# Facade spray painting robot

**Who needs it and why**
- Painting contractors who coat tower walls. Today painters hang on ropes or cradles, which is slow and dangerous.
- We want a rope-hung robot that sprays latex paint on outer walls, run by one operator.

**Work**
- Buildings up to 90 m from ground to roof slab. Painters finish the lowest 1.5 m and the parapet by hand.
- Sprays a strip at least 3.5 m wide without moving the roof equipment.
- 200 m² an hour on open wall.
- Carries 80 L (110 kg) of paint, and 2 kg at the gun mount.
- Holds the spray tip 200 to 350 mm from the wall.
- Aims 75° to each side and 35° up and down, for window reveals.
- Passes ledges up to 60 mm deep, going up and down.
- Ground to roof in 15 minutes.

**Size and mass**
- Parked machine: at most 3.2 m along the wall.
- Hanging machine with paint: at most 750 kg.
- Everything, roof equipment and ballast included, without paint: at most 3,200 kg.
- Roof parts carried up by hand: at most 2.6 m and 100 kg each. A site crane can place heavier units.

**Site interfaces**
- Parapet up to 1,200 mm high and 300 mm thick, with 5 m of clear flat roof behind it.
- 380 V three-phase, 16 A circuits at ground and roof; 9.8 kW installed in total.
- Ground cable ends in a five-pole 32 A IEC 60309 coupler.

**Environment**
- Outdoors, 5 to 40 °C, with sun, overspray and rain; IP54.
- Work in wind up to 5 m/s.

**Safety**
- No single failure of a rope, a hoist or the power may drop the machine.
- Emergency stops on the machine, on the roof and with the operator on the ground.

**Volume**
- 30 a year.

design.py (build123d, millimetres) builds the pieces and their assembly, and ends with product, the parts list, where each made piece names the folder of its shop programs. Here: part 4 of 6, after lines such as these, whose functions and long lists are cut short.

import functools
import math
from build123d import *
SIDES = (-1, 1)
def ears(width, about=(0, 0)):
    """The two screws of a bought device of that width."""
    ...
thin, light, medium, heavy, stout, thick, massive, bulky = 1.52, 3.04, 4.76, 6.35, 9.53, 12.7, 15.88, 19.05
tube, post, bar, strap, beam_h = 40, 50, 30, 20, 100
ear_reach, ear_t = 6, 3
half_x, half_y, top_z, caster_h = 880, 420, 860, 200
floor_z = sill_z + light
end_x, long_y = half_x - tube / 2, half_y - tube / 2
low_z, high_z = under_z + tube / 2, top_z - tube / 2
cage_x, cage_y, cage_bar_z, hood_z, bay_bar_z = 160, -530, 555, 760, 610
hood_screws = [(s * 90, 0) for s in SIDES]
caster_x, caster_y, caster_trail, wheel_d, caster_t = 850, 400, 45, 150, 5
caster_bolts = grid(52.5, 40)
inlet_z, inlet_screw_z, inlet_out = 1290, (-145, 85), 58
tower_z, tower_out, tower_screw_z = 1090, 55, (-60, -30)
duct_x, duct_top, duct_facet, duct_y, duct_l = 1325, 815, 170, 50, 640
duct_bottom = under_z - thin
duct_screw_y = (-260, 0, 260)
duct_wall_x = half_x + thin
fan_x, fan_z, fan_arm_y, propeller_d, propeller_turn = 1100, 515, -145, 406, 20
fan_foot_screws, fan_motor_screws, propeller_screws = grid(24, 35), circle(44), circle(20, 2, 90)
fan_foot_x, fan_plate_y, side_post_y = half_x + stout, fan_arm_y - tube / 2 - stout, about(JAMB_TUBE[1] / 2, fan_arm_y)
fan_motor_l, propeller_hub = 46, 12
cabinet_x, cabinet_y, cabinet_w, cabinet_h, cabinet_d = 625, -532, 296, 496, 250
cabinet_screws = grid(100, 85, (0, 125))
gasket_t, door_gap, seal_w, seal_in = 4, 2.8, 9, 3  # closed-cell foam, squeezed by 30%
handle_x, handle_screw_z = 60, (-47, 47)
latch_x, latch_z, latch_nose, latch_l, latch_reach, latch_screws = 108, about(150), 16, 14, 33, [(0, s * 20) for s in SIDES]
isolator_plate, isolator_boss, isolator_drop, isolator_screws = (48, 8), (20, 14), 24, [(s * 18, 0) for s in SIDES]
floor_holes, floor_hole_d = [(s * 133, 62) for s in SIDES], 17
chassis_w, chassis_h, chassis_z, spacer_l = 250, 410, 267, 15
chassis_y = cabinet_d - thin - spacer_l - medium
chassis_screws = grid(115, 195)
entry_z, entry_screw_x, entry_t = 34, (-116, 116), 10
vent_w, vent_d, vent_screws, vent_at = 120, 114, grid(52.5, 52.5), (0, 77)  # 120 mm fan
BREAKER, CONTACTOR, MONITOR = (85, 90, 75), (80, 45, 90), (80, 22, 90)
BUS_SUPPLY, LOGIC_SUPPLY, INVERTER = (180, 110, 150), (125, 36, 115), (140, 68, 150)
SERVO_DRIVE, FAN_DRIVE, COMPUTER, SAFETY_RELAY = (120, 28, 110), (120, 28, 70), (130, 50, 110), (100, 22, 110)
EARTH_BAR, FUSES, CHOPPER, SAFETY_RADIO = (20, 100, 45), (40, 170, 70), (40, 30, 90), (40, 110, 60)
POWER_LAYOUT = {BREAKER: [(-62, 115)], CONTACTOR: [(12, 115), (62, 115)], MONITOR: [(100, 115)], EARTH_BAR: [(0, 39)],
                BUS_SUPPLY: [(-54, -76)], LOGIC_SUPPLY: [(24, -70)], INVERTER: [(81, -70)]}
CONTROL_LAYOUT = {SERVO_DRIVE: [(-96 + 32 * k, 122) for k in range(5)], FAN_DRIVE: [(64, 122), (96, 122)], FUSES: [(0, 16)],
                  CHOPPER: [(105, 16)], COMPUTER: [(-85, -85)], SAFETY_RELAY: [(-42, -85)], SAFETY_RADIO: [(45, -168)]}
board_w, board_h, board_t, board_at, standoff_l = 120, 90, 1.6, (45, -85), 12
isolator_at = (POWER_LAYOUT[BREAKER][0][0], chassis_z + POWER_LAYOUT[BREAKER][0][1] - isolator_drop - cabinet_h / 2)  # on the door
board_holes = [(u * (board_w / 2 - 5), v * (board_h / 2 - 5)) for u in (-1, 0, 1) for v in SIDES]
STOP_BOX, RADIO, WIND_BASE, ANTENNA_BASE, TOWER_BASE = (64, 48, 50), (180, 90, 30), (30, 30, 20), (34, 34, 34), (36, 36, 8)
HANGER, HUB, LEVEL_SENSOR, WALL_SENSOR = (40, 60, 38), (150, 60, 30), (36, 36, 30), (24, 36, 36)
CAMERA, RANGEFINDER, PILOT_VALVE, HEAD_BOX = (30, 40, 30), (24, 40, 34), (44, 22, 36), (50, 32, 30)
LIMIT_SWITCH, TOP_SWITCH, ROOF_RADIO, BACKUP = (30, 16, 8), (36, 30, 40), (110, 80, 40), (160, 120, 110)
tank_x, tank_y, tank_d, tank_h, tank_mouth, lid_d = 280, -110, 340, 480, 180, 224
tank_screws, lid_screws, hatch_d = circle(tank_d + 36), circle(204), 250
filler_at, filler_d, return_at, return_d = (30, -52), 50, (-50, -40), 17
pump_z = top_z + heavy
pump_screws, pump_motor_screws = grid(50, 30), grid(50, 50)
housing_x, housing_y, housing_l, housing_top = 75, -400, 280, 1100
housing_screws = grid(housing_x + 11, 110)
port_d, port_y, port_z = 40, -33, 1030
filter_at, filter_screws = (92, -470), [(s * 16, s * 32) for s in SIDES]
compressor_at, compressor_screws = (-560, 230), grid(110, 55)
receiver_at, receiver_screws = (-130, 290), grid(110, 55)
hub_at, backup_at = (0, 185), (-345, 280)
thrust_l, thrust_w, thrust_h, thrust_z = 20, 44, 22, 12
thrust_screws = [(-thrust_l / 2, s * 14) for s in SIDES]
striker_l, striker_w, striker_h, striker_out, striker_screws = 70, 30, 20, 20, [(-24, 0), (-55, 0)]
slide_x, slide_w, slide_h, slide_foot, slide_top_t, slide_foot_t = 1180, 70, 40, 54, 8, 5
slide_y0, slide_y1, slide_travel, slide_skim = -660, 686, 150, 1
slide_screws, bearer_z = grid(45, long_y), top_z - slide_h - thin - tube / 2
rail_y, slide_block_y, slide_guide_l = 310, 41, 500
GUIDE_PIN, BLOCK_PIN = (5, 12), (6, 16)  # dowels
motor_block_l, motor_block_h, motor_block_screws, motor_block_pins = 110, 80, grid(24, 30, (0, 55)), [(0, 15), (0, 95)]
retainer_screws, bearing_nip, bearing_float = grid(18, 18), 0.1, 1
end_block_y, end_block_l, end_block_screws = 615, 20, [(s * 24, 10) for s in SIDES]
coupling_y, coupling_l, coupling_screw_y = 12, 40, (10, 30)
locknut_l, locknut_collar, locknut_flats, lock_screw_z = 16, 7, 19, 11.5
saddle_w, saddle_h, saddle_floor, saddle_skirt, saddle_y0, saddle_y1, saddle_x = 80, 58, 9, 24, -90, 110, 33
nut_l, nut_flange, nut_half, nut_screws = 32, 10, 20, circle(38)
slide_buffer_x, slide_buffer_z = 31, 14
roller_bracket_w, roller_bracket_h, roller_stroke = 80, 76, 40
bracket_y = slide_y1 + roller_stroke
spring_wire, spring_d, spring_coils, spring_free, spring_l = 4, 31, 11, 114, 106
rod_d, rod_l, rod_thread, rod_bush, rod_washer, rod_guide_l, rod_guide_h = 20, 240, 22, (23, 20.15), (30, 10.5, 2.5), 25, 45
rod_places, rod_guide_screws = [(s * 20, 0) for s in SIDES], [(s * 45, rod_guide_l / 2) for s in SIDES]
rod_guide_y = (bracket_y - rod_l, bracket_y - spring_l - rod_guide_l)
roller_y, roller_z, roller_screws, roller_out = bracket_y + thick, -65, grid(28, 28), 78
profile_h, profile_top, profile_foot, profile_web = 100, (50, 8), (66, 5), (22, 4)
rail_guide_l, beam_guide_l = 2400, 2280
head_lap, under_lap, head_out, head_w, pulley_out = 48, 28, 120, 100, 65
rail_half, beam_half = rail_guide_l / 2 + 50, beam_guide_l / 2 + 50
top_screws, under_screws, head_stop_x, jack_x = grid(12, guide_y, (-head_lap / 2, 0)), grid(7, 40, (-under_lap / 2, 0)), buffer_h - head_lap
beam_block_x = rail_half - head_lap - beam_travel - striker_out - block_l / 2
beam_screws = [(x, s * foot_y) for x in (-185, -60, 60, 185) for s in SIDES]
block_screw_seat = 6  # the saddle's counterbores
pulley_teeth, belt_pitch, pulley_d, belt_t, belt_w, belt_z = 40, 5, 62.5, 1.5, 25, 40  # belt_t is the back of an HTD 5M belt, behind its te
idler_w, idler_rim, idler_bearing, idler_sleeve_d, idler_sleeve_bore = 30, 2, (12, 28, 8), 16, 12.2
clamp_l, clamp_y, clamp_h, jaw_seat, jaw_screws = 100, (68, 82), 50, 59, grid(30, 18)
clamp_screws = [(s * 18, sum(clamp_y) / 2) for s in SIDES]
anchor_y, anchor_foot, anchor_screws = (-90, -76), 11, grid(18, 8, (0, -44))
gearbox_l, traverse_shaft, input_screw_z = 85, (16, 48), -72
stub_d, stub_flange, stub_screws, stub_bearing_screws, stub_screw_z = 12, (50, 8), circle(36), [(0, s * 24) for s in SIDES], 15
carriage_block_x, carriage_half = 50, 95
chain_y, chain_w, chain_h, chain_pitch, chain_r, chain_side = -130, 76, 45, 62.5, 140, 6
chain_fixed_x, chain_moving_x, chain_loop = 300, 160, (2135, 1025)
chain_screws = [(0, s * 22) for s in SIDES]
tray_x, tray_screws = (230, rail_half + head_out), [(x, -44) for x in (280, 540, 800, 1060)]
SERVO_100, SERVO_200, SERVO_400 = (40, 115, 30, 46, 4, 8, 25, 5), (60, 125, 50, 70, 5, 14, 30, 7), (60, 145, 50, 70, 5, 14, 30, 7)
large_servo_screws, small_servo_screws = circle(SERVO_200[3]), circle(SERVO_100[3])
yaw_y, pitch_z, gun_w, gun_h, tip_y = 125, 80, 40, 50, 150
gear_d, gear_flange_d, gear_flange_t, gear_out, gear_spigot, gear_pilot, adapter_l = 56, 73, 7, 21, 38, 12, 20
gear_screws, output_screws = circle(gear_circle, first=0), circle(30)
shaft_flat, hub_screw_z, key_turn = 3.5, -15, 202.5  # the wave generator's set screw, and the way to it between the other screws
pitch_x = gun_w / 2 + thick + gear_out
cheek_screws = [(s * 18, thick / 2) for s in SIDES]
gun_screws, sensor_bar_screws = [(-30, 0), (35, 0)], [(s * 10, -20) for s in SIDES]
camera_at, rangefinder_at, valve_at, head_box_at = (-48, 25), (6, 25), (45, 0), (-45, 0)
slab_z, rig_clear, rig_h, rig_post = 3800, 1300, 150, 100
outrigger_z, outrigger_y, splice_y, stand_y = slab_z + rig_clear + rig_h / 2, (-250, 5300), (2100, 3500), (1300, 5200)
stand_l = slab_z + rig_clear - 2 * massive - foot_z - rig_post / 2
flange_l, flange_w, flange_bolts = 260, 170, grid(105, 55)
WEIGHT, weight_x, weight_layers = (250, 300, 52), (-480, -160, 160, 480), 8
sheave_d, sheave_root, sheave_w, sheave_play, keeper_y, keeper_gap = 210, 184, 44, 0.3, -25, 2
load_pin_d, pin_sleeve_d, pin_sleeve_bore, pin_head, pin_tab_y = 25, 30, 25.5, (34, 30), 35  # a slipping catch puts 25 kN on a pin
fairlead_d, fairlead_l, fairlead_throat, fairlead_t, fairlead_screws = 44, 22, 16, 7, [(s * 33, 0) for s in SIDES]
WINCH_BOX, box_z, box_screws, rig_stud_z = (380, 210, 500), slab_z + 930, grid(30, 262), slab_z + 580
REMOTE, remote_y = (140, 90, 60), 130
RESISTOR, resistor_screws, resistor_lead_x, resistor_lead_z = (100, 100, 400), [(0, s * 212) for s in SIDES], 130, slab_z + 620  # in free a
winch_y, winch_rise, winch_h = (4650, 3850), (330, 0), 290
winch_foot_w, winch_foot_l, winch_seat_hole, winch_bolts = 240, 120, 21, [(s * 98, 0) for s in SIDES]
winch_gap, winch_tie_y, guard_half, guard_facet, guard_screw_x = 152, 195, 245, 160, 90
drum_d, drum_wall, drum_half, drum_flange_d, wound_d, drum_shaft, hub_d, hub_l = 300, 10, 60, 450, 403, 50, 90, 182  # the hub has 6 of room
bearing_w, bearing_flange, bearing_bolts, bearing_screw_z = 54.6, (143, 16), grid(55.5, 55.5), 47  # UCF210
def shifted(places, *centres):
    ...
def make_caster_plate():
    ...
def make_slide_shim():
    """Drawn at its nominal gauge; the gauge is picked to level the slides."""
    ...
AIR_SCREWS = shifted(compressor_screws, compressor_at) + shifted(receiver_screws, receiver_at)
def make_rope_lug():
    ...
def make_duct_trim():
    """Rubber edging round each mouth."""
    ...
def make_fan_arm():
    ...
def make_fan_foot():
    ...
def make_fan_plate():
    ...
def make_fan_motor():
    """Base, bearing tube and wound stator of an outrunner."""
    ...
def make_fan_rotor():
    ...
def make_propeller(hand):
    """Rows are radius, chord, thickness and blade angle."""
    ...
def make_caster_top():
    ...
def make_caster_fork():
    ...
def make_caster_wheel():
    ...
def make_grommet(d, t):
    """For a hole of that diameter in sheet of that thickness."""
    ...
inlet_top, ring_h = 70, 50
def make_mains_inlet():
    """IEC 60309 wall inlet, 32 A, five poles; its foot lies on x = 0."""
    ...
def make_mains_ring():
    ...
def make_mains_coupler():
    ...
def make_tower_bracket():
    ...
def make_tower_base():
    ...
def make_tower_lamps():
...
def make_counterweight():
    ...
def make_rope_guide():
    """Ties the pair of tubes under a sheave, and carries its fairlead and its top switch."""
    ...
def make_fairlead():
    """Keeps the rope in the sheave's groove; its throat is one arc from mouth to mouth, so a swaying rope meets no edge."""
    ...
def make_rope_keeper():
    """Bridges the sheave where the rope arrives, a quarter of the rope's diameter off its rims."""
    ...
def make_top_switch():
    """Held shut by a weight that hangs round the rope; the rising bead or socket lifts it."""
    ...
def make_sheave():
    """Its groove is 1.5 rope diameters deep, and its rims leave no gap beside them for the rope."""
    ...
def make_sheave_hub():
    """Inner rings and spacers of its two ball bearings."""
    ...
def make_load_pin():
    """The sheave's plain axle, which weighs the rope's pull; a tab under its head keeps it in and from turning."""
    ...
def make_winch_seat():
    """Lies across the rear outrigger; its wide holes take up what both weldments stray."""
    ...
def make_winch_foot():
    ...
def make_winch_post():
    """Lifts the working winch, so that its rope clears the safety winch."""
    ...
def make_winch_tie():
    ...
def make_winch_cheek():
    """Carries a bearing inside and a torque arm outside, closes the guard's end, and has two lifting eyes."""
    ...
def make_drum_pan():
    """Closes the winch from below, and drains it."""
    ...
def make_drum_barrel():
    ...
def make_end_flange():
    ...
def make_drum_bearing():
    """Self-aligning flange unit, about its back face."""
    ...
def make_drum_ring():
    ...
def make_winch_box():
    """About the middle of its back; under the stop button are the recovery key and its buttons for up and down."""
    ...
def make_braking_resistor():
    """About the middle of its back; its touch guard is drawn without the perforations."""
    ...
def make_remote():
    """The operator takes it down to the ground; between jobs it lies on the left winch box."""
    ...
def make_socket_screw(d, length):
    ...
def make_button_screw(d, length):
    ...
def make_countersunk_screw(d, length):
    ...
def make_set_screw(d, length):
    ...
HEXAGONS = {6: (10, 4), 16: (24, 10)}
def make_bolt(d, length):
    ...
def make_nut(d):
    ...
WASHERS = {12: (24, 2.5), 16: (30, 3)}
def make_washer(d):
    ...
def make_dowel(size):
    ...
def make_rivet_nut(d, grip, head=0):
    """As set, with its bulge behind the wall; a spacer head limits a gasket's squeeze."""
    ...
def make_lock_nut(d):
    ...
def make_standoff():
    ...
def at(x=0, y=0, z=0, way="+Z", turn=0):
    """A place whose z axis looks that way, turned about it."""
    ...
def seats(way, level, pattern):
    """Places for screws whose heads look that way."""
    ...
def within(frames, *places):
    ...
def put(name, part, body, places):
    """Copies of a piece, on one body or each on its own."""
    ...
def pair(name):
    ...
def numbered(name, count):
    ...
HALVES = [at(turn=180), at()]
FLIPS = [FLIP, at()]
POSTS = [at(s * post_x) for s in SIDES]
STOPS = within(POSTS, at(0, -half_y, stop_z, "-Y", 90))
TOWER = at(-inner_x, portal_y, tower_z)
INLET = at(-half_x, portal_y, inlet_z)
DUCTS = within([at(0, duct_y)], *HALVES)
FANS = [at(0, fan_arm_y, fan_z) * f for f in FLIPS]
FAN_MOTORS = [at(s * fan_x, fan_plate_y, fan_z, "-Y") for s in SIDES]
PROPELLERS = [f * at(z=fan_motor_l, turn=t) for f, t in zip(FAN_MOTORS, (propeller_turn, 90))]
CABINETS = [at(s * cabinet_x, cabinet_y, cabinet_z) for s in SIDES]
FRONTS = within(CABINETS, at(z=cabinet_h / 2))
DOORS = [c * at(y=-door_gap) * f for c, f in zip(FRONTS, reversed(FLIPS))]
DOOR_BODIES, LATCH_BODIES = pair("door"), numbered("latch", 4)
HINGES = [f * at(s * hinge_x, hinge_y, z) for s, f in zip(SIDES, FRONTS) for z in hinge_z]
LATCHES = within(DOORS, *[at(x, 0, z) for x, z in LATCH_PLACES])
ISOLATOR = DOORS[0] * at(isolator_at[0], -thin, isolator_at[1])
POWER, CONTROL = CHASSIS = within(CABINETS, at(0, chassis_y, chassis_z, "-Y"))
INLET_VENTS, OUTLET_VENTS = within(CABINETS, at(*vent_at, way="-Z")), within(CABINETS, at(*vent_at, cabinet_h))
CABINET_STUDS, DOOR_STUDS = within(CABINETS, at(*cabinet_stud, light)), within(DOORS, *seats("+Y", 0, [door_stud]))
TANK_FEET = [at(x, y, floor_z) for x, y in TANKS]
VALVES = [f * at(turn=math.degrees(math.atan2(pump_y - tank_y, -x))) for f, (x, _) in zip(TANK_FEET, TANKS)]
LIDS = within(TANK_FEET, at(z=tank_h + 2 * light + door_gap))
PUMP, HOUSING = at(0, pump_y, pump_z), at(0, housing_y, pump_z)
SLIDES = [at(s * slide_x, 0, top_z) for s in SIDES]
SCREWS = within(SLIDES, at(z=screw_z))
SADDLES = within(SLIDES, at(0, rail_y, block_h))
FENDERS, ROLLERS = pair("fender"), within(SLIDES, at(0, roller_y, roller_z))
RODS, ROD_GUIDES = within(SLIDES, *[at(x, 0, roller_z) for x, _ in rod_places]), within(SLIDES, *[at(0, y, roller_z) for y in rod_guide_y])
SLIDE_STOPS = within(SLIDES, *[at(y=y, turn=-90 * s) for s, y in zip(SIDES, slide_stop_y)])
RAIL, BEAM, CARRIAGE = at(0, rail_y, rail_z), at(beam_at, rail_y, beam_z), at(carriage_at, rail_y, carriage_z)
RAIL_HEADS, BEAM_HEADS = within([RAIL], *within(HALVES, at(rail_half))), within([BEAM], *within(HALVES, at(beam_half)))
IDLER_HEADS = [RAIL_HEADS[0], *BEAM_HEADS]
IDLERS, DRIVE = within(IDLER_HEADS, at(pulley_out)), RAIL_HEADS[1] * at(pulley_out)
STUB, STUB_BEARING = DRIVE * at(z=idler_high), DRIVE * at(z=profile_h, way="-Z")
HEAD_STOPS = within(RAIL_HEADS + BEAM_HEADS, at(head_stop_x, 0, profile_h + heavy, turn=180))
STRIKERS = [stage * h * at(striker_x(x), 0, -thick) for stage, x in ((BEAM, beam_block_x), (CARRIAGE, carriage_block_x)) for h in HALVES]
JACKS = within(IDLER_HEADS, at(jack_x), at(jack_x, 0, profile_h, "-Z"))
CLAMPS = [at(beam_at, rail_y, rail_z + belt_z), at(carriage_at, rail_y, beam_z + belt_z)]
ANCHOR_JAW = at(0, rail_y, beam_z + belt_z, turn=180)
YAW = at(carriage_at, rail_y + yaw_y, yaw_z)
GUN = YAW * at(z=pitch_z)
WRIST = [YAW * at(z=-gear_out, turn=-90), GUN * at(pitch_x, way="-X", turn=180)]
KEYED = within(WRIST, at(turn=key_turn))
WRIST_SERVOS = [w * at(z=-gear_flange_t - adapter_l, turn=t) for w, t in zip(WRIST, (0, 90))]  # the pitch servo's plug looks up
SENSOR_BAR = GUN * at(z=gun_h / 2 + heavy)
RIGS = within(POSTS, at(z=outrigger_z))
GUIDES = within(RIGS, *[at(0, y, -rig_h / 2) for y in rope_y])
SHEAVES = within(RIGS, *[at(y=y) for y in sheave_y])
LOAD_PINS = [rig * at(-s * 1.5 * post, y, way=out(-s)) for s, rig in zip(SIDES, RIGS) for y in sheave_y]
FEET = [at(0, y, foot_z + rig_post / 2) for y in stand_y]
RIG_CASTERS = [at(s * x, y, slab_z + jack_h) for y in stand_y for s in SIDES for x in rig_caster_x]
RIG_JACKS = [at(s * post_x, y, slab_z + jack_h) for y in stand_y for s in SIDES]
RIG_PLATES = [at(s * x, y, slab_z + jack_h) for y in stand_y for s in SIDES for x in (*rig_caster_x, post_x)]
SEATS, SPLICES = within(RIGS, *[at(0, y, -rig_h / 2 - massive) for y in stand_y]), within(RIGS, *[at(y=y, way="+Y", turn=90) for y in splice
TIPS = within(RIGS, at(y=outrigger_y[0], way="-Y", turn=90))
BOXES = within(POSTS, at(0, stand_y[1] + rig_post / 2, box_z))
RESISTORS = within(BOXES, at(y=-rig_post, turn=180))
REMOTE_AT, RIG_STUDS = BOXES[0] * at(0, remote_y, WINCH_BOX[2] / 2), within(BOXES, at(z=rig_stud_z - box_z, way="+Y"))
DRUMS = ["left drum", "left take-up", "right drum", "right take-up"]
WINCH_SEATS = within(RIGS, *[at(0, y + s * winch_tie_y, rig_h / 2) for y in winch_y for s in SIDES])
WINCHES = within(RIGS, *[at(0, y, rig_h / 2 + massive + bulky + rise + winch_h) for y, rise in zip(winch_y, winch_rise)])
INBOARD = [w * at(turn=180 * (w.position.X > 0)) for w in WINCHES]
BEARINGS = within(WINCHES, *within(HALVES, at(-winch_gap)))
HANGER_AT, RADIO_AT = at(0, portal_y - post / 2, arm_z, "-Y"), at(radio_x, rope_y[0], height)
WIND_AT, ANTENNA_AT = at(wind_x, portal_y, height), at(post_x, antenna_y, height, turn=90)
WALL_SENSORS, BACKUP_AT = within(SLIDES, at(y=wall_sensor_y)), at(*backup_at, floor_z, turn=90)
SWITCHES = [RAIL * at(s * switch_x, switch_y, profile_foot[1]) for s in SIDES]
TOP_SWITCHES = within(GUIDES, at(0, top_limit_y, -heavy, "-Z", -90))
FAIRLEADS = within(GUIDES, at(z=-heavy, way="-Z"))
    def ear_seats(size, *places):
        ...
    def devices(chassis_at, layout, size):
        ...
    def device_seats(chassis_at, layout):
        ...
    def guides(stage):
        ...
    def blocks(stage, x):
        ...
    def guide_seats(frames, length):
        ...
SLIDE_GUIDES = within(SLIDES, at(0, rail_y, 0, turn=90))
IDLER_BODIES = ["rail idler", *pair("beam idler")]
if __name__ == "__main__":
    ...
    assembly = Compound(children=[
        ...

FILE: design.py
        *put("Duct trim", make_duct_trim(), "frame", within(DUCTS, *[at(y=s * (duct_l / 2 - 8)) for s in SIDES])),  # Duct trim
        *put("Duct screw", make_button_screw(5, 16), "frame", within(DUCTS, *seats("+X", duct_wall_x + thin, [(y, high_z) for y in duct_screw_y]), *seats("-Z", duct_bottom, [(end_x, y) for y in duct_screw_y]))),  # Duct screw
        *put("Fan foot", make_fan_foot(), "frame", within(FANS, at(fan_foot_x))),  # Fan foot
        *put("Fan arm", make_fan_arm(), "frame", within(FANS, at(fan_foot_x + stout))),  # Fan arm
        *put("Fan plate", make_fan_plate(), "frame", within(FANS, at(fan_x, fan_plate_y - fan_arm_y))),  # Fan plate
        *put("Fan foot screw", make_socket_screw(6, 18), "frame", within(FANS, *seats("+X", fan_foot_x + stout, fan_foot_screws))),  # Fan foot screw
        *put("Fan motor", make_fan_motor(), "frame", FAN_MOTORS),  # Fan motor
        *put("Fan motor screw", make_socket_screw(4, 16), "frame", within(FAN_MOTORS, *seats("-Z", -stout, fan_motor_screws))),  # Fan motor screw
        *put("Fan rotor", make_fan_rotor(), pair("fan"), within(PROPELLERS, at(z=-fan_motor_l))),  # Fan rotor

        *put("Left propeller", make_propeller(1), "left fan", PROPELLERS[0]),  # Left propeller
        *put("Right propeller", make_propeller(-1), "right fan", PROPELLERS[1]),  # Right propeller
        *put("Propeller screw", make_socket_screw(4, 20), pair("fan"), within(PROPELLERS, *seats("+Z", propeller_hub, propeller_screws))),  # Propeller screw
        # Cabinets
        *put("Cabinet shell", make_cabinet_shell(), "frame", CABINETS),  # Cabinet shell
        *put("Cabinet bottom", make_cabinet_bottom(), "frame", CABINETS),  # Cabinet bottom
        *put("Cabinet top", make_cabinet_top(), "frame", within(CABINETS, at(z=cabinet_h))),  # Cabinet top
        *put("Cabinet front", make_cabinet_front(), "frame", FRONTS),  # Cabinet front
        *put("Hinge pin", make_hinge_pin(), "frame", [h * at(turn=180 * (h.position.X > 0)) for h in HINGES]),  # Hinge pin
        *put("Cabinet stud", make_earth_stud(), "frame", CABINET_STUDS),  # Cabinet stud
        *put("Chassis spacer", make_chassis_spacer(), "frame", within(CHASSIS, *seats("+Z", -medium - spacer_l, chassis_screws))),  # Chassis spacer
        *put("Cabinet screw", make_socket_screw(6, 20), "frame", within(CABINETS, *seats("+Z", light, cabinet_screws))),  # Cabinet screw
        *put("Cable entry", make_cable_entry(), "frame", within(CABINETS, at(0, cabinet_d, entry_z))),  # Cable entry
        *put("Entry screw", make_button_screw(5, 12), "frame", within(CABINETS, *seats("-Y", cabinet_d - thin, [(x, entry_z) for x in entry_screw_x]))),  # Entry screw
        *put("Air filter", make_vent_unit(12), "frame", INLET_VENTS),  # Air filter
        *put("Cabinet fan", make_vent_unit(25), "frame", OUTLET_VENTS),  # Cabinet fan
        *put("Vent screw", make_button_screw(4, 12), "frame", within(INLET_VENTS, *seats("-Z", -light, vent_screws)) + within(OUTLET_VENTS, *seats("-Z", -thin, vent_screws))),  # Vent screw
        *put("Power chassis", make_power_chassis(), "frame", POWER),  # Power chassis
        *put("Control chassis", make_control_chassis(), "frame", CONTROL),  # Control chassis
        *put("Chassis screw", make_button_screw(5, 12), "frame", within(CHASSIS, *seats("+Z", 0, chassis_screws))),  # Chassis screw
        *put("Main breaker", make_cabinet_device(BREAKER), "frame", devices(POWER, POWER_LAYOUT, BREAKER)),  # Main breaker
        *put("Isolator shaft", make_isolator_shaft(), "frame", FRONTS[0] * at(isolator_at[0], chassis_y - BREAKER[2], isolator_at[1], "-Y")),  # Isolator shaft
        *put("Contactor", make_cabinet_device(CONTACTOR), "frame", devices(POWER, POWER_LAYOUT, CONTACTOR)),  # Contactor
        *put("Phase monitor", make_cabinet_device(MONITOR), "frame", devices(POWER, POWER_LAYOUT, MONITOR)),  # Phase monitor
        *put("Earth bar", make_cabinet_device(EARTH_BAR), "frame", devices(POWER, POWER_LAYOUT, EARTH_BAR)),  # Earth bar
        *put("Bus supply", make_cabinet_device(BUS_SUPPLY), "frame", devices(POWER, POWER_LAYOUT, BUS_SUPPLY)),  # Bus supply
        *put("Logic supply", make_cabinet_device(LOGIC_SUPPLY), "frame", devices(POWER, POWER_LAYOUT, LOGIC_SUPPLY)),  # Logic supply
        *put("Pump inverter", make_cabinet_device(INVERTER), "frame", devices(POWER, POWER_LAYOUT, INVERTER)),  # Pump inverter
        *put("Servo drive", make_cabinet_device(SERVO_DRIVE), "frame", devices(CONTROL, CONTROL_LAYOUT, SERVO_DRIVE)),  # Servo drive
        *put("Fan drive", make_cabinet_device(FAN_DRIVE), "frame", devices(CONTROL, CONTROL_LAYOUT, FAN_DRIVE)),  # Fan drive
        *put("Fuse block", make_cabinet_device(FUSES), "frame", devices(CONTROL, CONTROL_LAYOUT, FUSES)),  # Fuse block
        *put("Brake chopper", make_cabinet_device(CHOPPER), "frame", devices(CONTROL, CONTROL_LAYOUT, CHOPPER)),  # Brake chopper
        *put("Computer", make_cabinet_device(COMPUTER), "frame", devices(CONTROL, CONTROL_LAYOUT, COMPUTER)),  # Computer
        *put("Safety relay", make_cabinet_device(SAFETY_RELAY), "frame", devices(CONTROL, CONTROL_LAYOUT, SAFETY_RELAY)),  # Safety relay
        *put("Safety radio", make_cabinet_device(SAFETY_RADIO), "frame", devices(CONTROL, CONTROL_LAYOUT, SAFETY_RADIO)),  # Safety radio
        *put("Power screw", make_socket_screw(4, 8), "frame", device_seats(POWER, POWER_LAYOUT)),  # Power screw
        *put("Control screw", make_socket_screw(4, 8), "frame", device_seats(CONTROL, CONTROL_LAYOUT)),  # Control screw
        *put("Standoff", make_standoff(), "frame", within([CONTROL], *seats("+Z", -medium, shifted(board_holes, board_at)))),  # Standoff
        *put("Interface board", make_interface_board(), "frame", CONTROL * at(*board_at, standoff_l - medium)),  # Interface board
        *put("Board screw", make_socket_screw(3, 6), "frame", within([CONTROL], *seats("+Z", standoff_l - medium + board_t, shifted(board_holes, board_at)))),  # Board screw
        *put("Door gasket", make_door_gasket(), "frame", FRONTS),  # Door gasket
        *put("Power door", make_power_door(), DOOR_BODIES[0], DOORS[0]),  # Power door
        *put("Door", make_door(), DOOR_BODIES[1], DOORS[1]),  # Door
        *put("Hinge flag", make_hinge_flag(), DOOR_BODIES, HINGES),  # Hinge flag
        *put("Door stud", make_earth_stud(), DOOR_BODIES, DOOR_STUDS),  # Door stud
        *put("Door handle", make_door_handle(), DOOR_BODIES, within(DOORS, at(handle_x, -thin))),  # Door handle
        *put("Handle screw", make_button_screw(5, 12), DOOR_BODIES, within(DOORS, *seats("+Y", 0, [(handle_x, z) for z in handle_screw_z]))),  # Handle screw
        *put("Latch case", make_latch_case(), DOOR_BODIES, LATCHES),  # Latch case
        *put("Latch cam", make_latch_cam(), LATCH_BODIES, LATCHES),  # Latch cam
        *put("Isolator plate", make_isolator_plate(), DOOR_BODIES[0], ISOLATOR),  # Isolator plate
        *put("Isolator handle", make_isolator_handle(), DOOR_BODIES[0], ISOLATOR),  # Isolator handle
        *put("Door screw", make_button_screw(4, 6), DOOR_BODIES[:1] * 3 + DOOR_BODIES[1:] * 2, within([ISOLATOR], *seats("+Y", thin, isolator_screws)) + within(LATCHES, *seats("-Y", -thin, latch_screws))),  # Door screw
        # Paint and air
        *put("Tank bottom", make_tank_bottom(), "frame", TANK_FEET),  # Tank bottom
        *put("Tank outlet", make_tank_outlet(), "frame", TANK_FEET),  # Tank outlet
        *put("Tank valve", make_tank_valve(), "frame", VALVES),  # Tank valve
        *put("Tank shell", make_tank_shell(), "frame", within(TANK_FEET, at(z=light))),  # Tank shell
        *put("Tank top", make_tank_top(), "frame", within(TANK_FEET, at(z=light + tank_h))),  # Tank top
        *put("Lid nut", make_rivet_nut(6, light, door_gap), "frame", within(LIDS, *seats("+Z", -door_gap, lid_screws))),  # Lid nut
        *put("Tank screw", make_socket_screw(6, 16), "frame", within(TANK_FEET, *seats("+Z", light, tank_screws))),  # Tank screw
        *put("Lid gasket", make_lid_gasket(), "frame", within(LIDS, at(z=-door_gap))),  # Lid gasket
        *put("Tank lid", make_tank_lid(), "frame", LIDS),  # Tank lid
        *put("Level nut", make_rivet_nut(4, light), "frame", within(LIDS, *seats("+Z", light, ears(LEVEL_SENSOR[0])))),  # Level nut
        *put("Small grommet", make_grommet(return_d, light), "frame", within(CABINETS, *seats("+Z", 0, floor_holes)) + within(LIDS, at(*return_at))),  # Small grommet
        *put("Filler plug", make_filler_plug(), "frame", within(LIDS, at(*filler_at, light))),  # Filler plug
        *put("Lid screw", make_socket_screw(6, 20), "frame", within(LIDS, *seats("+Z", light, lid_screws))),  # Lid screw
        *put("Level sensor", make_device(LEVEL_SENSOR), "frame", within(LIDS, at(z=light))),  # Level sensor
        *put("Pump body", make_pump_body(), "frame", PUMP),  # Pump body
        *put("Pump motor", make_pump_motor(), "frame", PUMP),  # Pump motor
        *put("Pump rod", make_pump_rod(), "piston", PUMP),  # Pump rod
        *put("Pump screw", make_socket_screw(8, 16), "frame", within([PUMP], *seats("-Z", -heavy, pump_screws))),  # Pump screw
        *put("Pump motor screw", make_socket_screw(6, 20), "frame", within([PUMP], *seats("+Z", pump_case_top + 10, pump_motor_screws))),  # Pump motor screw
        *put("Housing foot", make_housing_foot(), "frame", HOUSING),  # Housing foot
        *put("Housing wall", make_housing_wall(), "frame", within([HOUSING * at(z=light)], *HALVES)),  # Housing wall
        *put("Housing lid", make_housing_lid(), "frame", at(0, housing_y, housing_top)),  # Housing lid
        *put("Housing grommet", make_grommet(port_d, thin), "frame", within([HOUSING], *within(HALVES, at(housing_x - thin, port_y, port_z - pump_z, "+X")))),  # Housing grommet
        *put("Housing screw", make_button_screw(5, 8), "frame", within([HOUSING], *seats("+Z", light, housing_screws))),  # Housing screw
        *put("Pump hood", make_pump_hood(), "frame", at(0, cage_y, hood_z + bar / 2)),  # Pump hood
        *put("Hood screw", make_button_screw(4, 12), "frame", seats("+Z", hood_z + bar / 2 + light, shifted(hood_screws, (0, cage_y)))),  # Hood screw
        *put("Filter manifold", make_filter_manifold(), "frame", at(*filter_at, floor_z)),  # Filter manifold
        *put("Prime lever", make_prime_lever(), "frame", at(*filter_at, floor_z)),  # Prime lever
        *put("Compressor", make_compressor(), "frame", at(*compressor_at, floor_z)),  # Compressor
        *put("Air receiver", make_air_receiver(), "frame", at(*receiver_at, floor_z)),  # Air receiver
        *put("Floor screw", make_socket_screw(6, 20), "frame", seats("+Z", floor_z + 4, AIR_SCREWS)),  # Floor screw
        *put("Filter screw", make_socket_screw(6, 20), "frame", seats("+Z", floor_z + 6, shifted(filter_screws, filter_at))),  # Filter screw
        *put("Sensor hub", make_device(HUB), "frame", at(*hub_at, floor_z)),  # Sensor hub
        *put("Backup supply", make_device(BACKUP), "frame", BACKUP_AT),  # Backup supply
        *put("Bay screw", make_socket_screw(4, 12), "frame", ear_seats(HUB, at(*hub_at, floor_z)) + ear_seats(BACKUP, BACKUP_AT) + ear_seats(LEVEL_SENSOR, *within(LIDS, at(z=light)))),  # Bay screw
        # Fittings on the portal
        *put("Mains inlet", make_mains_inlet(), "frame", INLET),  # Mains inlet
        *put("Mains ring", make_mains_ring(), "frame", INLET * at(-inlet_out, 0, inlet_top)),  # Mains ring
        *put("Mains coupler", make_mains_coupler(), "frame", INLET * at(-inlet_out, 0, inlet_top + ring_h)),  # Mains coupler
        *put("Inlet screw", make_socket_screw(5, 12), "frame", within([INLET], *seats("-X", -5, [(0, z) for z in inlet_screw_z]))),  # Inlet screw
        *put("Tower bracket", make_tower_bracket(), "frame", TOWER),  # Tower bracket
        *put("Tower screw", make_socket_screw(5, 12), "frame", within([TOWER], *seats("+X", medium, [(0, z) for z in tower_screw_z]))),  # Tower screw
        *put("Tower base", make_tower_base(), "frame", TOWER * at(tower_out)),  # Tower base
        *put("Tower lamps", make_tower_lamps(), "frame", TOWER * at(tower_out)),  # Tower lamps
        *put("Stop box", make_device(STOP_BOX), "frame", STOPS),  # Stop box
        *put("Stop button", make_stop_button(), "frame", within(STOPS, at(z=STOP_BOX[2]))),  # Stop button
        *put("Cable hanger", make_cable_hanger(), "frame", HANGER_AT),  # Cable hanger
        *put("Radio", make_device(RADIO), "frame", RADIO_AT),  # Radio
        *put("Antenna", make_antenna(), "frame", ANTENNA_AT),  # Antenna
        *put("Anemometer", make_anemometer(), "frame", WIND_AT),  # Anemometer
        *put("Wind cups", make_wind_cups(), "cups", WIND_AT),  # Wind cups
        *put("Fitting screw", make_socket_screw(4, 8), "frame", ear_seats(TOWER_BASE, TOWER * at(tower_out)) + ear_seats(STOP_BOX, *STOPS) + ear_seats(HANGER, HANGER_AT) + ear_seats(RADIO, RADIO_AT) + ear_seats(ANTENNA_BASE, ANTENNA_AT) + ear_seats(WIND_BASE, WIND_AT)),  # Fitting screw
        # Approach slides
        *put("Slide shim", make_slide_shim(), "frame", within(SLIDES, *[at(0, s * long_y, -slide_h - thin) for s in SIDES])),  # Slide shim
        *put("Slide beam", make_slide_beam(), "frame", SLIDES),  # Slide beam
        *put("Slide screw", make_socket_screw(6, 20), "frame", within(SLIDES, *seats("+Z", slide_foot_t - slide_h, ROD_GUIDE_SCREWS + slide_screws))),  # Slide screw
        *put("Guide pin", make_dowel(GUIDE_PIN), "frame", within(SLIDES, *seats("+Z", -slide_top_t, GUIDE_PINS))),  # Guide pin
        *put("Block pin", make_dowel(BLOCK_PIN), "frame", within(SLIDES, *seats("+Z", -slide_top_t, BLOCK_PINS))),  # Block pin
        *put("Slide guide", make_guide(slide_guide_l), "frame", SLIDE_GUIDES),  # Slide guide
        *put("Slide guide screw", make_socket_screw(5, 16), "frame", guide_seats(SLIDE_GUIDES, slide_guide_l)),  # Slide guide screw
        *put("Slide block", make_guide_block(), "rail", within(SLIDE_GUIDES, *[at(s * slide_block_y) for s in SIDES])),  # Slide block
        *put("Slide stop", make_slide_stop(), "frame", SLIDE_STOPS),  # Slide stop
        *put("Slide stop screw", make_countersunk_screw(6, 30), "frame", within(SLIDE_STOPS, *seats("+Z", thrust_h, thrust_screws))),  # Slide stop screw
        *put("Slide buffer", make_buffer(), "frame", within(SLIDE_STOPS, *[at(0, s * slide_buffer_x, slide_buffer_z, "+X") for s in SIDES])),  # Slide buffer
        *put("Slide saddle", make_slide_saddle(), "rail", SADDLES),  # Slide saddle
        *put("Slide block screw", make_socket_screw(5, 14), "rail", within(SADDLES, *seats("+Z", saddle_floor, SLIDE_BLOCK_SCREWS))),  # Slide block screw
        *put("Motor block", make_motor_block(), "frame", within(SLIDES, at(y=slide_y0))),  # Motor block
        *put("Motor block screw", make_socket_screw(6, 20), "frame", within(SLIDES, *seats("-Z", -slide_top_t, BLOCK_SCREWS[:4]))),  # Motor block screw
        *put("End block", make_end_block(), "frame", within(SLIDES, at(y=end_block_y))),  # End block
        *put("End block screw", make_socket_screw(6, 20), "frame", within(SLIDES, *seats("-Z", -slide_top_t, BLOCK_SCREWS[4:]))),  # End block screw
        *put("Fixed outer ring", make_outer_ring(fixed_bearing), "frame", within(SCREWS, *[at(y=shoulder_y - k * fixed_bearing[2], way="+Y") for k in (2, 1)])),  # Fixed outer ring
        *put("Fixed inner ring", make_inner_ring(fixed_bearing), pair("screw"), within(SCREWS, *[at(y=shoulder_y - k * fixed_bearing[2], way="+Y") for k in (2, 1)])),  # Fixed inner ring
        *put("Free outer ring", make_outer_ring(free_bearing), "frame", within(SCREWS, at(y=end_block_y, way="+Y"))),  # Free outer ring
        *put("Free inner ring", make_inner_ring(free_bearing), pair("screw"), within(SCREWS, at(y=end_block_y, way="+Y"))),  # Free inner ring
        *put("Bearing retainer", make_bearing_retainer(), "frame", within(SCREWS, at(y=shoulder_y))),  # Bearing retainer
        *put("Retainer screw", make_socket_screw(4, 12), "frame", within(SCREWS, *seats("+Y", shoulder_y + light, retainer_screws))),  # Retainer screw
        *put("Ball screw", make_ball_screw(), pair("screw"), SCREWS),  # Ball screw
        *put("Ball nut", make_ball_nut(), "rail", within(SCREWS, at(y=rail_y + saddle_y1))),  # Ball nut
        *put("Nut screw", make_socket_screw(5, 20), "rail", within(SCREWS, *seats("+Y", rail_y + saddle_y1 + nut_flange, nut_screws))),  # Nut screw
        *put("Locknut", make_locknut(), pair("screw"), within(SCREWS, at(y=shoulder_y - 2 * fixed_bearing[2], way="-Y"))),  # Locknut
        *put("Lock screw", make_set_screw(3, 4), pair("screw"), within(SCREWS, at(0, shoulder_y - 2 * fixed_bearing[2] - lock_screw_z, fixed_bearing[0] / 2 + 4))),  # Lock screw
        *put("Coupling", make_coupling(), pair("screw"), within(SCREWS, at(y=slide_y0 + coupling_y))),  # Coupling
        *put("Coupling screw", make_set_screw(4, 8), pair("screw"), within(SCREWS, *[at(0, slide_y0 + coupling_y + y, d / 2 + 8) for y, d in zip(coupling_screw_y, (SERVO_200[5], 10))])),  # Coupling screw
        *put("Slide servo", make_servo(SERVO_200), "frame", within(SCREWS, at(y=slide_y0, way="+Y", turn=180))),  # Slide servo
        *put("Slide rotor", make_rotor(SERVO_200), pair("screw"), within(SCREWS, at(y=slide_y0, way="+Y"))),  # Slide rotor
        *put("Slide servo screw", make_socket_screw(5, 16), "frame", within(SCREWS, *seats("-Y", slide_y0 - SERVO_200[7], large_servo_screws))),  # Slide servo screw
        *put("Screw cover", make_screw_cover(), "frame", SLIDES),  # Screw cover
        *put("Cover screw", make_button_screw(4, 8), "frame", within(SLIDES, *seats("+Z", motor_block_h + thin, COVER_SCREWS))),  # Cover screw
        *put("Rod guide", make_rod_guide(), "frame", ROD_GUIDES),  # Rod guide
        *put("Rod bush", make_rod_bush(), "frame", within(ROD_GUIDES, *seats("+Y", 0, rod_places))),  # Rod bush
        *put("Roller spring", make_roller_spring(), "frame", within(RODS, at(y=bracket_y - spring_l, way="+Y"))),  # Roller spring
        *put("Roller rod", make_roller_rod(), FENDERS, within(RODS, at(y=rod_guide_y[0], way="+Y"))),  # Roller rod
        *put("Rod washer", make_rod_washer(), FENDERS, within(RODS, at(y=rod_guide_y[0], way="-Y"))),  # Rod washer
        *put("Rod screw", make_socket_screw(10, 20), FENDERS, within(RODS, at(y=rod_guide_y[0] - rod_washer[2], way="-Y"))),  # Rod screw
        *put("Roller bracket", make_roller_bracket(), FENDERS, ROLLERS),  # Roller bracket
        *put("Roller skid", make_roller_skid(), FENDERS, within(ROLLERS, *[at(s * (roller_bracket_w + medium) / 2, roller_out) for s in SIDES])),  # Roller skid
        *put("Roller bracket screw", make_countersunk_screw(10, 30), FENDERS, within(ROLLERS, *seats("+Y", 0, rod_places))),  # Roller bracket screw
        *put("Roller fork", make_roller_fork(), FENDERS, ROLLERS),  # Roller fork
        *put("Wall roller", make_wall_roller(), pair("wall roller"), within(ROLLERS, at(y=roller_out))),  # Wall roller
        *put("Roller screw", make_socket_screw(6, 14), FENDERS, within(ROLLERS, *seats("+Y", 3, roller_screws))),  # Roller screw
        *put("Wall sensor", make_optical_device(WALL_SENSOR), "frame", WALL_SENSORS),  # Wall sensor
        *put("Wall sensor screw", make_socket_screw(4, 10), "frame", ear_seats(WALL_SENSOR, *WALL_SENSORS)),  # Wall sensor screw
        # Fixed rail and its drive
        *put("Rail profile", make_rail_profile(), "rail", RAIL),  # Rail profile
        *put("Rail screw", make_socket_screw(6, 16), "rail", within([RAIL], *seats("+Z", profile_foot[1], RAIL_SCREWS))),  # Rail screw
        *put("Float bush", make_float_bush(), "rail", within([RAIL], *seats("-Z", float_l, FLOAT_SCREWS))),  # Float bush
        *put("Float screw", make_socket_screw(6, 20), "rail", within([RAIL], *seats("+Z", float_l, FLOAT_SCREWS))),  # Float screw
        *put("Rail guide", make_guide(rail_guide_l), "rail", guides(RAIL)),  # Rail guide
        *put("Rail guide screw", make_socket_screw(5, 16), "rail", guide_seats(guides(RAIL), rail_guide_l)),  # Rail guide screw
        *put("Top plate", make_top_plate(), ["rail", "beam", "beam"], within(IDLER_HEADS, at(z=profile_h))),  # Top plate
        *put("Bearing plate", make_bearing_plate(), "rail", RAIL_HEADS[1] * at(z=profile_h)),  # Bearing plate
        *put("Bottom plate", make_bottom_plate(), ["rail", "beam", "beam"], within(IDLER_HEADS, at(z=-heavy))),  # Bottom plate
        *put("Drive plate", make_drive_plate(), "rail", RAIL_HEADS[1] * at(z=-heavy)),  # Drive plate
        *put("Top plate screw", make_button_screw(5, 12), ["rail", "beam"], within(RAIL_HEADS + BEAM_HEADS, *seats("+Z", profile_h + heavy, top_screws))),  # Top plate screw
        *put("Bottom plate screw", make_button_screw(5, 12), ["rail", "beam"], within(RAIL_HEADS + BEAM_HEADS, *seats("-Z", -heavy, under_screws))),  # Bottom plate screw
        *put("Rail stop", make_thrust_block(), ["rail", "beam"], HEAD_STOPS),  # Rail stop
        *put("Rail stop screw", make_countersunk_screw(6, 35), ["rail", "beam"], within(HEAD_STOPS, *seats("+Z", thrust_h, thrust_screws))),  # Rail stop screw
        *put("Rail buffer", make_buffer(), ["rail", "beam"], within(HEAD_STOPS, at(z=thrust_z, way="+X"))),  # Rail buffer
        *put("Jack block", make_thrust_block(), ["rail", "beam", "beam"], JACKS),  # Jack block
        *put("Jack block screw", make_countersunk_screw(6, 30), ["rail", "beam", "beam"], within(JACKS, *seats("+Z", thrust_h, thrust_screws))),  # Jack block screw
        *put("Jack screw", make_bolt(6, 30), ["rail", "beam", "beam"], within(JACKS, at(pulley_out - idler_sleeve_d / 2 - HEXAGONS[6][1] - jack_x, 0, thrust_z, "+X"))),  # Jack screw
        *put("Jack nut", make_nut(6), ["rail", "beam", "beam"], within(JACKS, at(z=thrust_z, way="+X"))),  # Jack nut
        *put("Idler spacer", make_idler_spacer(), ["rail", "beam", "beam"], within(IDLERS, at(z=idler_low + idler_bearing[2]))),  # Idler spacer
        *put("Idler axle", make_idler_axle(), ["rail", "beam", "beam"], IDLERS),  # Idler axle
        *put("Idler sleeve", make_idler_sleeve(), ["rail", "beam", "beam"], within(IDLERS, at(z=idler_high))),  # Idler sleeve
        *put("Idler", make_idler(), IDLER_BODIES, within(IDLERS, at(z=belt_z))),  # Idler
        *put("Idler outer ring", make_outer_ring(idler_bearing), IDLER_BODIES, within(IDLERS, at(z=idler_low), at(z=idler_high - idler_bearing[2]))),  # Idler outer ring
        *put("Idler inner ring", make_inner_ring(idler_bearing), ["rail", "beam", "beam"], within(IDLERS, at(z=idler_low), at(z=idler_high - idler_bearing[2]))),  # Idler inner ring
        *put("Axle screw", make_button_screw(6, 16), ["rail", "beam", "beam"], within(IDLERS, at(z=-heavy, way="-Z"), at(z=profile_h + heavy))),  # Axle screw
        *put("Gearbox", make_gearbox(), "rail", DRIVE * at(z=-heavy)),  # Gearbox
        *put("Gearbox output", make_gearbox_output(), "pulley", DRIVE * at(z=-heavy)),  # Gearbox output
        *put("Gearbox input", make_gearbox_input(), "traverse rotor", DRIVE * at(z=-heavy)),  # Gearbox input
        *put("Gearbox screw", make_socket_screw(5, 14), "rail", within([DRIVE], *seats("+Z", 0, large_servo_screws))),  # Gearbox screw
        *put("Traverse servo", make_servo(SERVO_400), "rail", DRIVE * at(z=-heavy - gearbox_l, turn=-90)),  # Traverse servo
        *put("Traverse rotor", make_rotor(SERVO_400), "traverse rotor", DRIVE * at(z=-heavy - gearbox_l)),  # Traverse rotor
        *put("Traverse servo screw", make_socket_screw(5, 16), "rail", within([DRIVE], *seats("-Z", -heavy - gearbox_l - SERVO_400[7], large_servo_screws))),  # Traverse servo screw
        *put("Input screw", make_set_screw(5, 5), "traverse rotor", DRIVE * at(SERVO_400[5] / 2 + 5, 0, input_screw_z - heavy, "+X")),  # Input screw
        *put("Drive pulley", make_drive_pulley(), "pulley", DRIVE * at(z=belt_z)),  # Drive pulley
        *put("Pulley screw", make_set_screw(5, 8), "pulley", DRIVE * at(18, 0, 19.5, "+X")),  # Pulley screw
        *put("Pulley stub", make_pulley_stub(), "pulley", STUB),  # Pulley stub
        *put("Stub screw", make_socket_screw(5, 16), "pulley", within([STUB], *seats("+Z", stub_flange[1], stub_screws))),  # Stub screw
        *put("Stub bearing", make_stub_bearing(), "rail", STUB_BEARING),  # Stub bearing
        *put("Stub ring", make_stub_ring(), "pulley", STUB_BEARING),  # Stub ring
        *put("Stub ring screw", make_set_screw(4, 4), "pulley", STUB_BEARING * at(stub_d / 2 + 4, 0, stub_screw_z, "+X")),  # Stub ring screw
        *put("Stub bearing screw", make_socket_screw(6, 12), "rail", within([STUB_BEARING], *seats("+Z", 5.5, stub_bearing_screws))),  # Stub bearing screw
        *put("Rail belt", make_belt(rail_half), "rail", RAIL * at(z=belt_z)),  # Rail belt
        *put("Belt anchor", make_belt_anchor(), "rail", RAIL),  # Belt anchor
        *put("Anchor screw", make_socket_screw(5, 16), "rail", within([RAIL], *seats("-Z", -anchor_foot, anchor_screws))),  # Anchor screw
        *put("Limit switch", make_device(LIMIT_SWITCH), "rail", SWITCHES),  # Limit switch
        *put("Switch screw", make_socket_screw(4, 8), "rail", ear_seats(LIMIT_SWITCH, *SWITCHES)),  # Switch screw
        *put("Chain tray", make_chain_tray(), "rail", RAIL),  # Chain tray

        *put("Tray nut", make_rivet_nut(5, light), "rail", within([RAIL * at(chain_fixed_x, chain_y)], *seats("+Z", 0, chain_screws))),  # Tray nut
        *put("Tray screw", make_button_screw(5, 8), "rail", within([RAIL], *seats("-Z", -light, tray_screws))),  # Tray screw
        *put("Drag chain", make_drag_chain(), "rail", at(y=rail_y + chain_y)),  # Drag chain
        *put("Chain screw", make_button_screw(5, 16), ["rail", "carriage"], within([RAIL * at(chain_fixed_x, chain_y), CARRIAGE * at(chain_moving_x, chain_y)], *seats("+Z", 4, chain_screws))),  # Chain screw
        # Sliding beam
        *put("Beam block", make_guide_block(), "beam", blocks(BEAM, beam_block_x)),  # Beam block
        *put("Beam saddle", make_beam_saddle(), "beam", BEAM),  # Beam saddle
        *put("Beam block screw", make_socket_screw(5, 12), "beam", within([BEAM], *seats("+Z", -block_screw_seat, stage_blocks(beam_block_x)))),  # Beam block screw
        *put("Striker", make_striker(), ["beam", "carriage"], STRIKERS),  # Striker
        *put("Striker screw", make_countersunk_screw(6, 30), ["beam", "carriage"], within(STRIKERS, *seats("-Z", -striker_h, striker_screws))),  # Striker screw
        *put("Beam profile", make_beam_profile(), "beam", BEAM),  # Beam profile
        *put("Beam screw", make_socket_screw(6, 16), "beam", within([BEAM], *seats("+Z", profile_foot[1], beam_screws))),  # Beam screw
        *put("Beam guide", make_guide(beam_guide_l), "beam", guides(BEAM)),  # Beam guide
        *put("Beam guide screw", make_socket_screw(5, 16), "beam", guide_seats(guides(BEAM), beam_guide_l)),  # Beam guide screw
        *put("Beam belt", make_belt(beam_half), "beam", BEAM * at(z=belt_z)),  # Beam belt
        *put("Belt clamp", make_belt_clamp(), ["beam", "carriage"], CLAMPS),  # Belt clamp
        *put("Clamp screw", make_socket_screw(6, 25), ["beam", "carriage"], within([BEAM, CARRIAGE], *seats("+Z", 0, clamp_screws))),  # Clamp screw
        *put("Belt jaw", make_belt_jaw(), ["beam", "carriage", "rail"], within([*CLAMPS, ANCHOR_JAW], at(y=pulley_d / 2))),  # Belt jaw
        *put("Jaw screw", make_socket_screw(5, 35), ["beam", "carriage", "rail"], within([*CLAMPS, ANCHOR_JAW], *seats("+Y", jaw_seat, jaw_screws))),  # Jaw screw
        # Carriage, wrist and gun
        *put("Carriage block", make_guide_block(), "carriage", blocks(CARRIAGE, carriage_block_x)),  # Carriage block
        *put("Carriage", make_carriage(), "carriage", CARRIAGE),  # Carriage
        *put("Carriage screw", make_socket_screw(5, 18), "carriage", within([CARRIAGE], *seats("+Z", 0, stage_blocks(carriage_block_x)))),  # Carriage screw
        *put("Pilot valve", make_device(PILOT_VALVE), "carriage", CARRIAGE * at(*valve_at)),  # Pilot valve
        *put("Head box", make_device(HEAD_BOX), "carriage", CARRIAGE * at(*head_box_at)),  # Head box
        *put("Head screw", make_socket_screw(4, 10), "carriage", ear_seats(PILOT_VALVE, CARRIAGE * at(*valve_at)) + ear_seats(HEAD_BOX, CARRIAGE * at(*head_box_at))),  # Head screw
        *put("Wrist gear", make_wrist_gear(), ["carriage", "wrist"], WRIST),  # Wrist gear
        *put("Wrist output", make_wrist_output(), ["wrist", "gun"], WRIST),  # Wrist output
        *put("Wave generator", make_wave_generator(), ["yaw rotor", "pitch rotor"], KEYED),  # Wave generator
        *put("Generator screw", make_set_screw(4, 5), ["yaw rotor", "pitch rotor"], within(KEYED, at(shaft_flat + 5, 0, hub_screw_z, "+X"))),  # Generator screw
        *put("Wrist adapter", make_wrist_adapter(), ["carriage", "wrist"], within(KEYED, at(z=-gear_flange_t))),  # Wrist adapter
        *put("Adapter plug", make_set_screw(6, 6), ["carriage", "wrist"], within(KEYED, at(gear_flange_d / 2 - 0.5, 0, hub_screw_z, "+X"))),  # Adapter plug
        *put("Gear screw", make_socket_screw(4, 35), ["carriage", "wrist"], within(WRIST, *seats("-Z", -gear_flange_t - adapter_l, gear_screws))),  # Gear screw
        *put("Wrist servo", make_servo(SERVO_100), ["carriage", "wrist"], WRIST_SERVOS),  # Wrist servo
        *put("Wrist rotor", make_rotor(SERVO_100), ["yaw rotor", "pitch rotor"], within(KEYED, at(z=-gear_flange_t - adapter_l))),  # Wrist rotor
        *put("Wrist servo screw", make_socket_screw(4, 14), ["carriage", "wrist"], within(WRIST, *seats("-Z", -gear_flange_t - adapter_l - SERVO_100[7], small_servo_screws))),  # Wrist servo screw
        *put("Output screw", make_countersunk_screw(4, 20), ["wrist", "gun"], within(WRIST, *seats("+Z", gear_out + thick, output_screws))),  # Output screw
        *put("Yaw foot", make_yaw_foot(), "wrist", YAW),  # Yaw foot
        *put("Yaw cheek", make_yaw_cheek(), "wrist", YAW * at(pitch_x)),  # Yaw cheek
        *put("Cheek screw", make_socket_screw(5, 25), "wrist", within([YAW], *seats("+X", pitch_x, cheek_screws))),  # Cheek screw
        *put("Gun mount", make_gun_mount(), "gun", GUN * at(gun_w / 2)),  # Gun mount
        *put("Spray gun", make_spray_gun(), "gun", GUN),  # Spray gun
        *put("Tip guard", make_tip_guard(), "gun", GUN),  # Tip guard
        *put("Gun screw", make_socket_screw(5, 50), "gun", within([GUN], *seats("-X", -gun_w / 2, gun_screws))),  # Gun screw
        *put("Sensor bar", make_sensor_bar(), "gun", SENSOR_BAR * at(z=-heavy)),  # Sensor bar
        *put("Camera", make_optical_device(CAMERA), "gun", SENSOR_BAR * at(*camera_at)),  # Camera
        *put("Rangefinder", make_optical_device(RANGEFINDER), "gun", SENSOR_BAR * at(*rangefinder_at)),  # Rangefinder
        *put("Sensor bar screw", make_socket_screw(4, 12), "gun", within([SENSOR_BAR], *seats("+Z", 0, sensor_bar_screws))),  # Sensor bar screw
        *put("Camera screw", make_socket_screw(4, 8), "gun", ear_seats(CAMERA, SENSOR_BAR * at(*camera_at)) + ear_seats(RANGEFINDER, SENSOR_BAR * at(*rangefinder_at))),  # Camera screw
        # Roof rig
        *put("Stand foot", make_stand_foot(), "roof", within(FEET, at(z=-rig_post / 2))),  # Stand foot
        *put("Stand", make_stand(), "roof", within(FEET[:1], *POSTS)),  # Stand
        *put("Rear stand", make_rear_stand(), "roof", within(FEET[1:], *POSTS)),  # Rear stand
        *put("Stand flange", make_rig_flange(), "roof", within(FEET, *within(POSTS, at(z=stand_l)))),  # Stand flange
        *put("Weight post", make_weight_post(), "roof", [FEET[1] * at(x) for x in weight_x]),  # Weight post
        *put("Counterweight", make_counterweight(), "roof", [FEET[1] * at(x, 0, k * WEIGHT[2]) for k in range(weight_layers) for x in weight_x]),  # Counterweight
        *put("Rig stud", make_earth_stud(), "roof", RIG_STUDS),  # Rig stud
        *put("Rig caster plate", make_caster_plate(), "roof", RIG_PLATES),  # Rig caster plate
        *put("Rig caster top", make_caster_top(), "roof", RIG_CASTERS),  # Rig caster top
        *put("Rig caster fork", make_caster_fork(), "roof", RIG_CASTERS),  # Rig caster fork
        *put("Rig caster wheel", make_caster_wheel(), "roof", within(RIG_CASTERS, at(caster_trail, 0, wheel_d / 2 - caster_h))),  # Rig caster wheel
        *put("Rig caster screw", make_socket_screw(10, 16), "roof", within(RIG_CASTERS + RIG_JACKS, *seats("-Z", -caster_t, caster_bolts))),  # Rig caster screw
        *put("Rig jack", make_rig_jack(), "roof", RIG_JACKS),  # Rig jack
        *put("Rig jack foot", make_rig_jack_foot(), "roof", RIG_JACKS),  # Rig jack foot
        *put("Outrigger", make_outrigger(), "roof", within(RIGS, *[at(s * post) * f for s, f in zip(SIDES, FLIPS)])),  # Outrigger
        *put("Middle outrigger", make_middle_outrigger(), "roof", within(RIGS, *[at(s * post) for s in SIDES])),  # Middle outrigger
        *put("Rear outrigger", make_rear_outrigger(), "roof", within(RIGS, *[at(s * post) for s in SIDES])),  # Rear outrigger
        *put("Outrigger sleeve", make_outrigger_sleeve(), "roof", within(SHEAVES, *[at(s * post, way="+X") for s in SIDES])),  # Outrigger sleeve
        *put("Seat flange", make_rig_flange(), "roof", SEATS),  # Seat flange
        *put("Splice flange", make_rig_flange(), "roof", within(SPLICES, at(way="-Z"), at())),  # Splice flange
        *put("Rig bolt", make_bolt(16, 55), "roof", within(SEATS + SPLICES, *seats("+Z", massive, flange_bolts))),  # Rig bolt
        *put("Rig nut", make_lock_nut(16), "roof", within(SEATS + SPLICES, *seats("-Z", -massive, flange_bolts))),  # Rig nut
        *put("Tip plate", make_tip_plate(), "roof", TIPS),  # Tip plate
        *put("Tie-back lug", make_rope_lug(), "roof", [rig * at(s * post, stand_y[1], rig_h / 2) for s, rig in zip(SIDES, RIGS)]),  # Tie-back lug
        *put("Rope guide", make_rope_guide(), "roof", GUIDES),  # Rope guide
        *put("Fairlead", make_fairlead(), "roof", FAIRLEADS),  # Fairlead
        *put("Rope keeper", make_rope_keeper(), "roof", within(SHEAVES, at(0, keeper_y, rig_h / 2))),  # Rope keeper
        *put("Top switch", make_top_switch(), "roof", TOP_SWITCHES),  # Top switch
        *put("Top switch screw", make_socket_screw(4, 8), "roof", ear_seats(TOP_SWITCH, *TOP_SWITCHES)),  # Top switch screw
        *put("Sheave hub", make_sheave_hub(), "roof", SHEAVES),  # Sheave hub
        *put("Sheave", make_sheave(), numbered("sheave", 4), SHEAVES),  # Sheave
        *put("Load pin", make_load_pin(), "roof", LOAD_PINS),  # Load pin
        *put("Outrigger screw", make_socket_screw(5, 12), "roof", [s for pin, f in zip(LOAD_PINS, FAIRLEADS) for s in (pin * at(0, pin_tab_y, 5), *within([f], *seats("+Z", fairlead_t, fairlead_screws)))]),  # Outrigger screw
        *put("Roof safety radio", make_device(ROOF_RADIO), "roof", TIPS[0] * at(z=medium)),  # Roof safety radio
        *put("Roof radio", make_device(ROOF_RADIO), "roof", TIPS[1] * at(z=medium)),  # Roof radio
        *put("Roof radio screw", make_socket_screw(4, 8), "roof", ear_seats(ROOF_RADIO, *within(TIPS, at(z=medium)))),  # Roof radio screw
        *put("Winch box", make_winch_box(), "roof", BOXES),  # Winch box
        *put("Winch stop", make_stop_button(), "roof", within(BOXES, at(0, WINCH_BOX[1], WINCH_BOX[2] / 3, "+Y"))),  # Winch stop
        *put("Braking resistor", make_braking_resistor(), "roof", RESISTORS),  # Braking resistor
        *put("Winch box screw", make_socket_screw(5, 10), "roof", within(BOXES, *seats("+Y", ear_t, box_screws)) + within(RESISTORS, *seats("+Y", ear_t, resistor_screws))),  # Winch box screw
        *put("Remote", make_remote(), "roof", REMOTE_AT),  # Remote
        *put("Remote stop", make_stop_button(), "roof", REMOTE_AT * at(REMOTE[0] / 4, 0, REMOTE[2])),  # Remote stop
        # Winches
        *put("Winch seat", make_winch_seat(), "roof", WINCH_SEATS),  # Winch seat
        *put("Winch foot", make_winch_foot(), "roof", within(WINCH_SEATS, at(z=massive))),  # Winch foot
        *put("Winch washer", make_washer(16), "roof", within(WINCH_SEATS, *seats("-Z", 0, winch_bolts))),  # Winch washer
        *put("Winch bolt", make_bolt(16, 35), "roof", within(WINCH_SEATS, *seats("-Z", -WASHERS[16][1], winch_bolts))),  # Winch bolt
        *put("Winch post", make_winch_post(), "roof", within(RIGS, *[at(0, winch_y[0] + s * winch_tie_y, rig_h / 2 + massive + bulky) for s in SIDES])),  # Winch post
        *put("Winch tie", make_winch_tie(), "roof", within(WINCHES, *within(HALVES, at(0, winch_tie_y, post / 2 - winch_h)))),  # Winch tie
        *put("Motor cheek", make_winch_cheek(), "roof", within(INBOARD, at(winch_gap))),  # Motor cheek
        *put("Catch cheek", make_winch_cheek(), "roof", within(INBOARD, at(-winch_gap, turn=180))),  # Catch cheek
        *put("Drum pan", make_drum_pan(), "roof", within(WINCHES, at(z=post - winch_h))),  # Drum pan
        *put("Drum bearing", make_drum_bearing(), "roof", BEARINGS),  # Drum bearing
        *put("Drum ring", make_drum_ring(), DRUMS, BEARINGS),  # Drum ring
        *put("Bearing screw", make_socket_screw(14, 30), "roof", within(BEARINGS, *seats("+X", bearing_flange[1], bearing_bolts))),  # Bearing screw
        *put("Drum barrel", make_drum_barrel(), DRUMS, WINCHES),  # Drum barrel
        *put("End flange", make_end_flange(), DRUMS, within(WINCHES, *[at(s * (drum_half + stout / 2)) for s in SIDES])),  # End flange
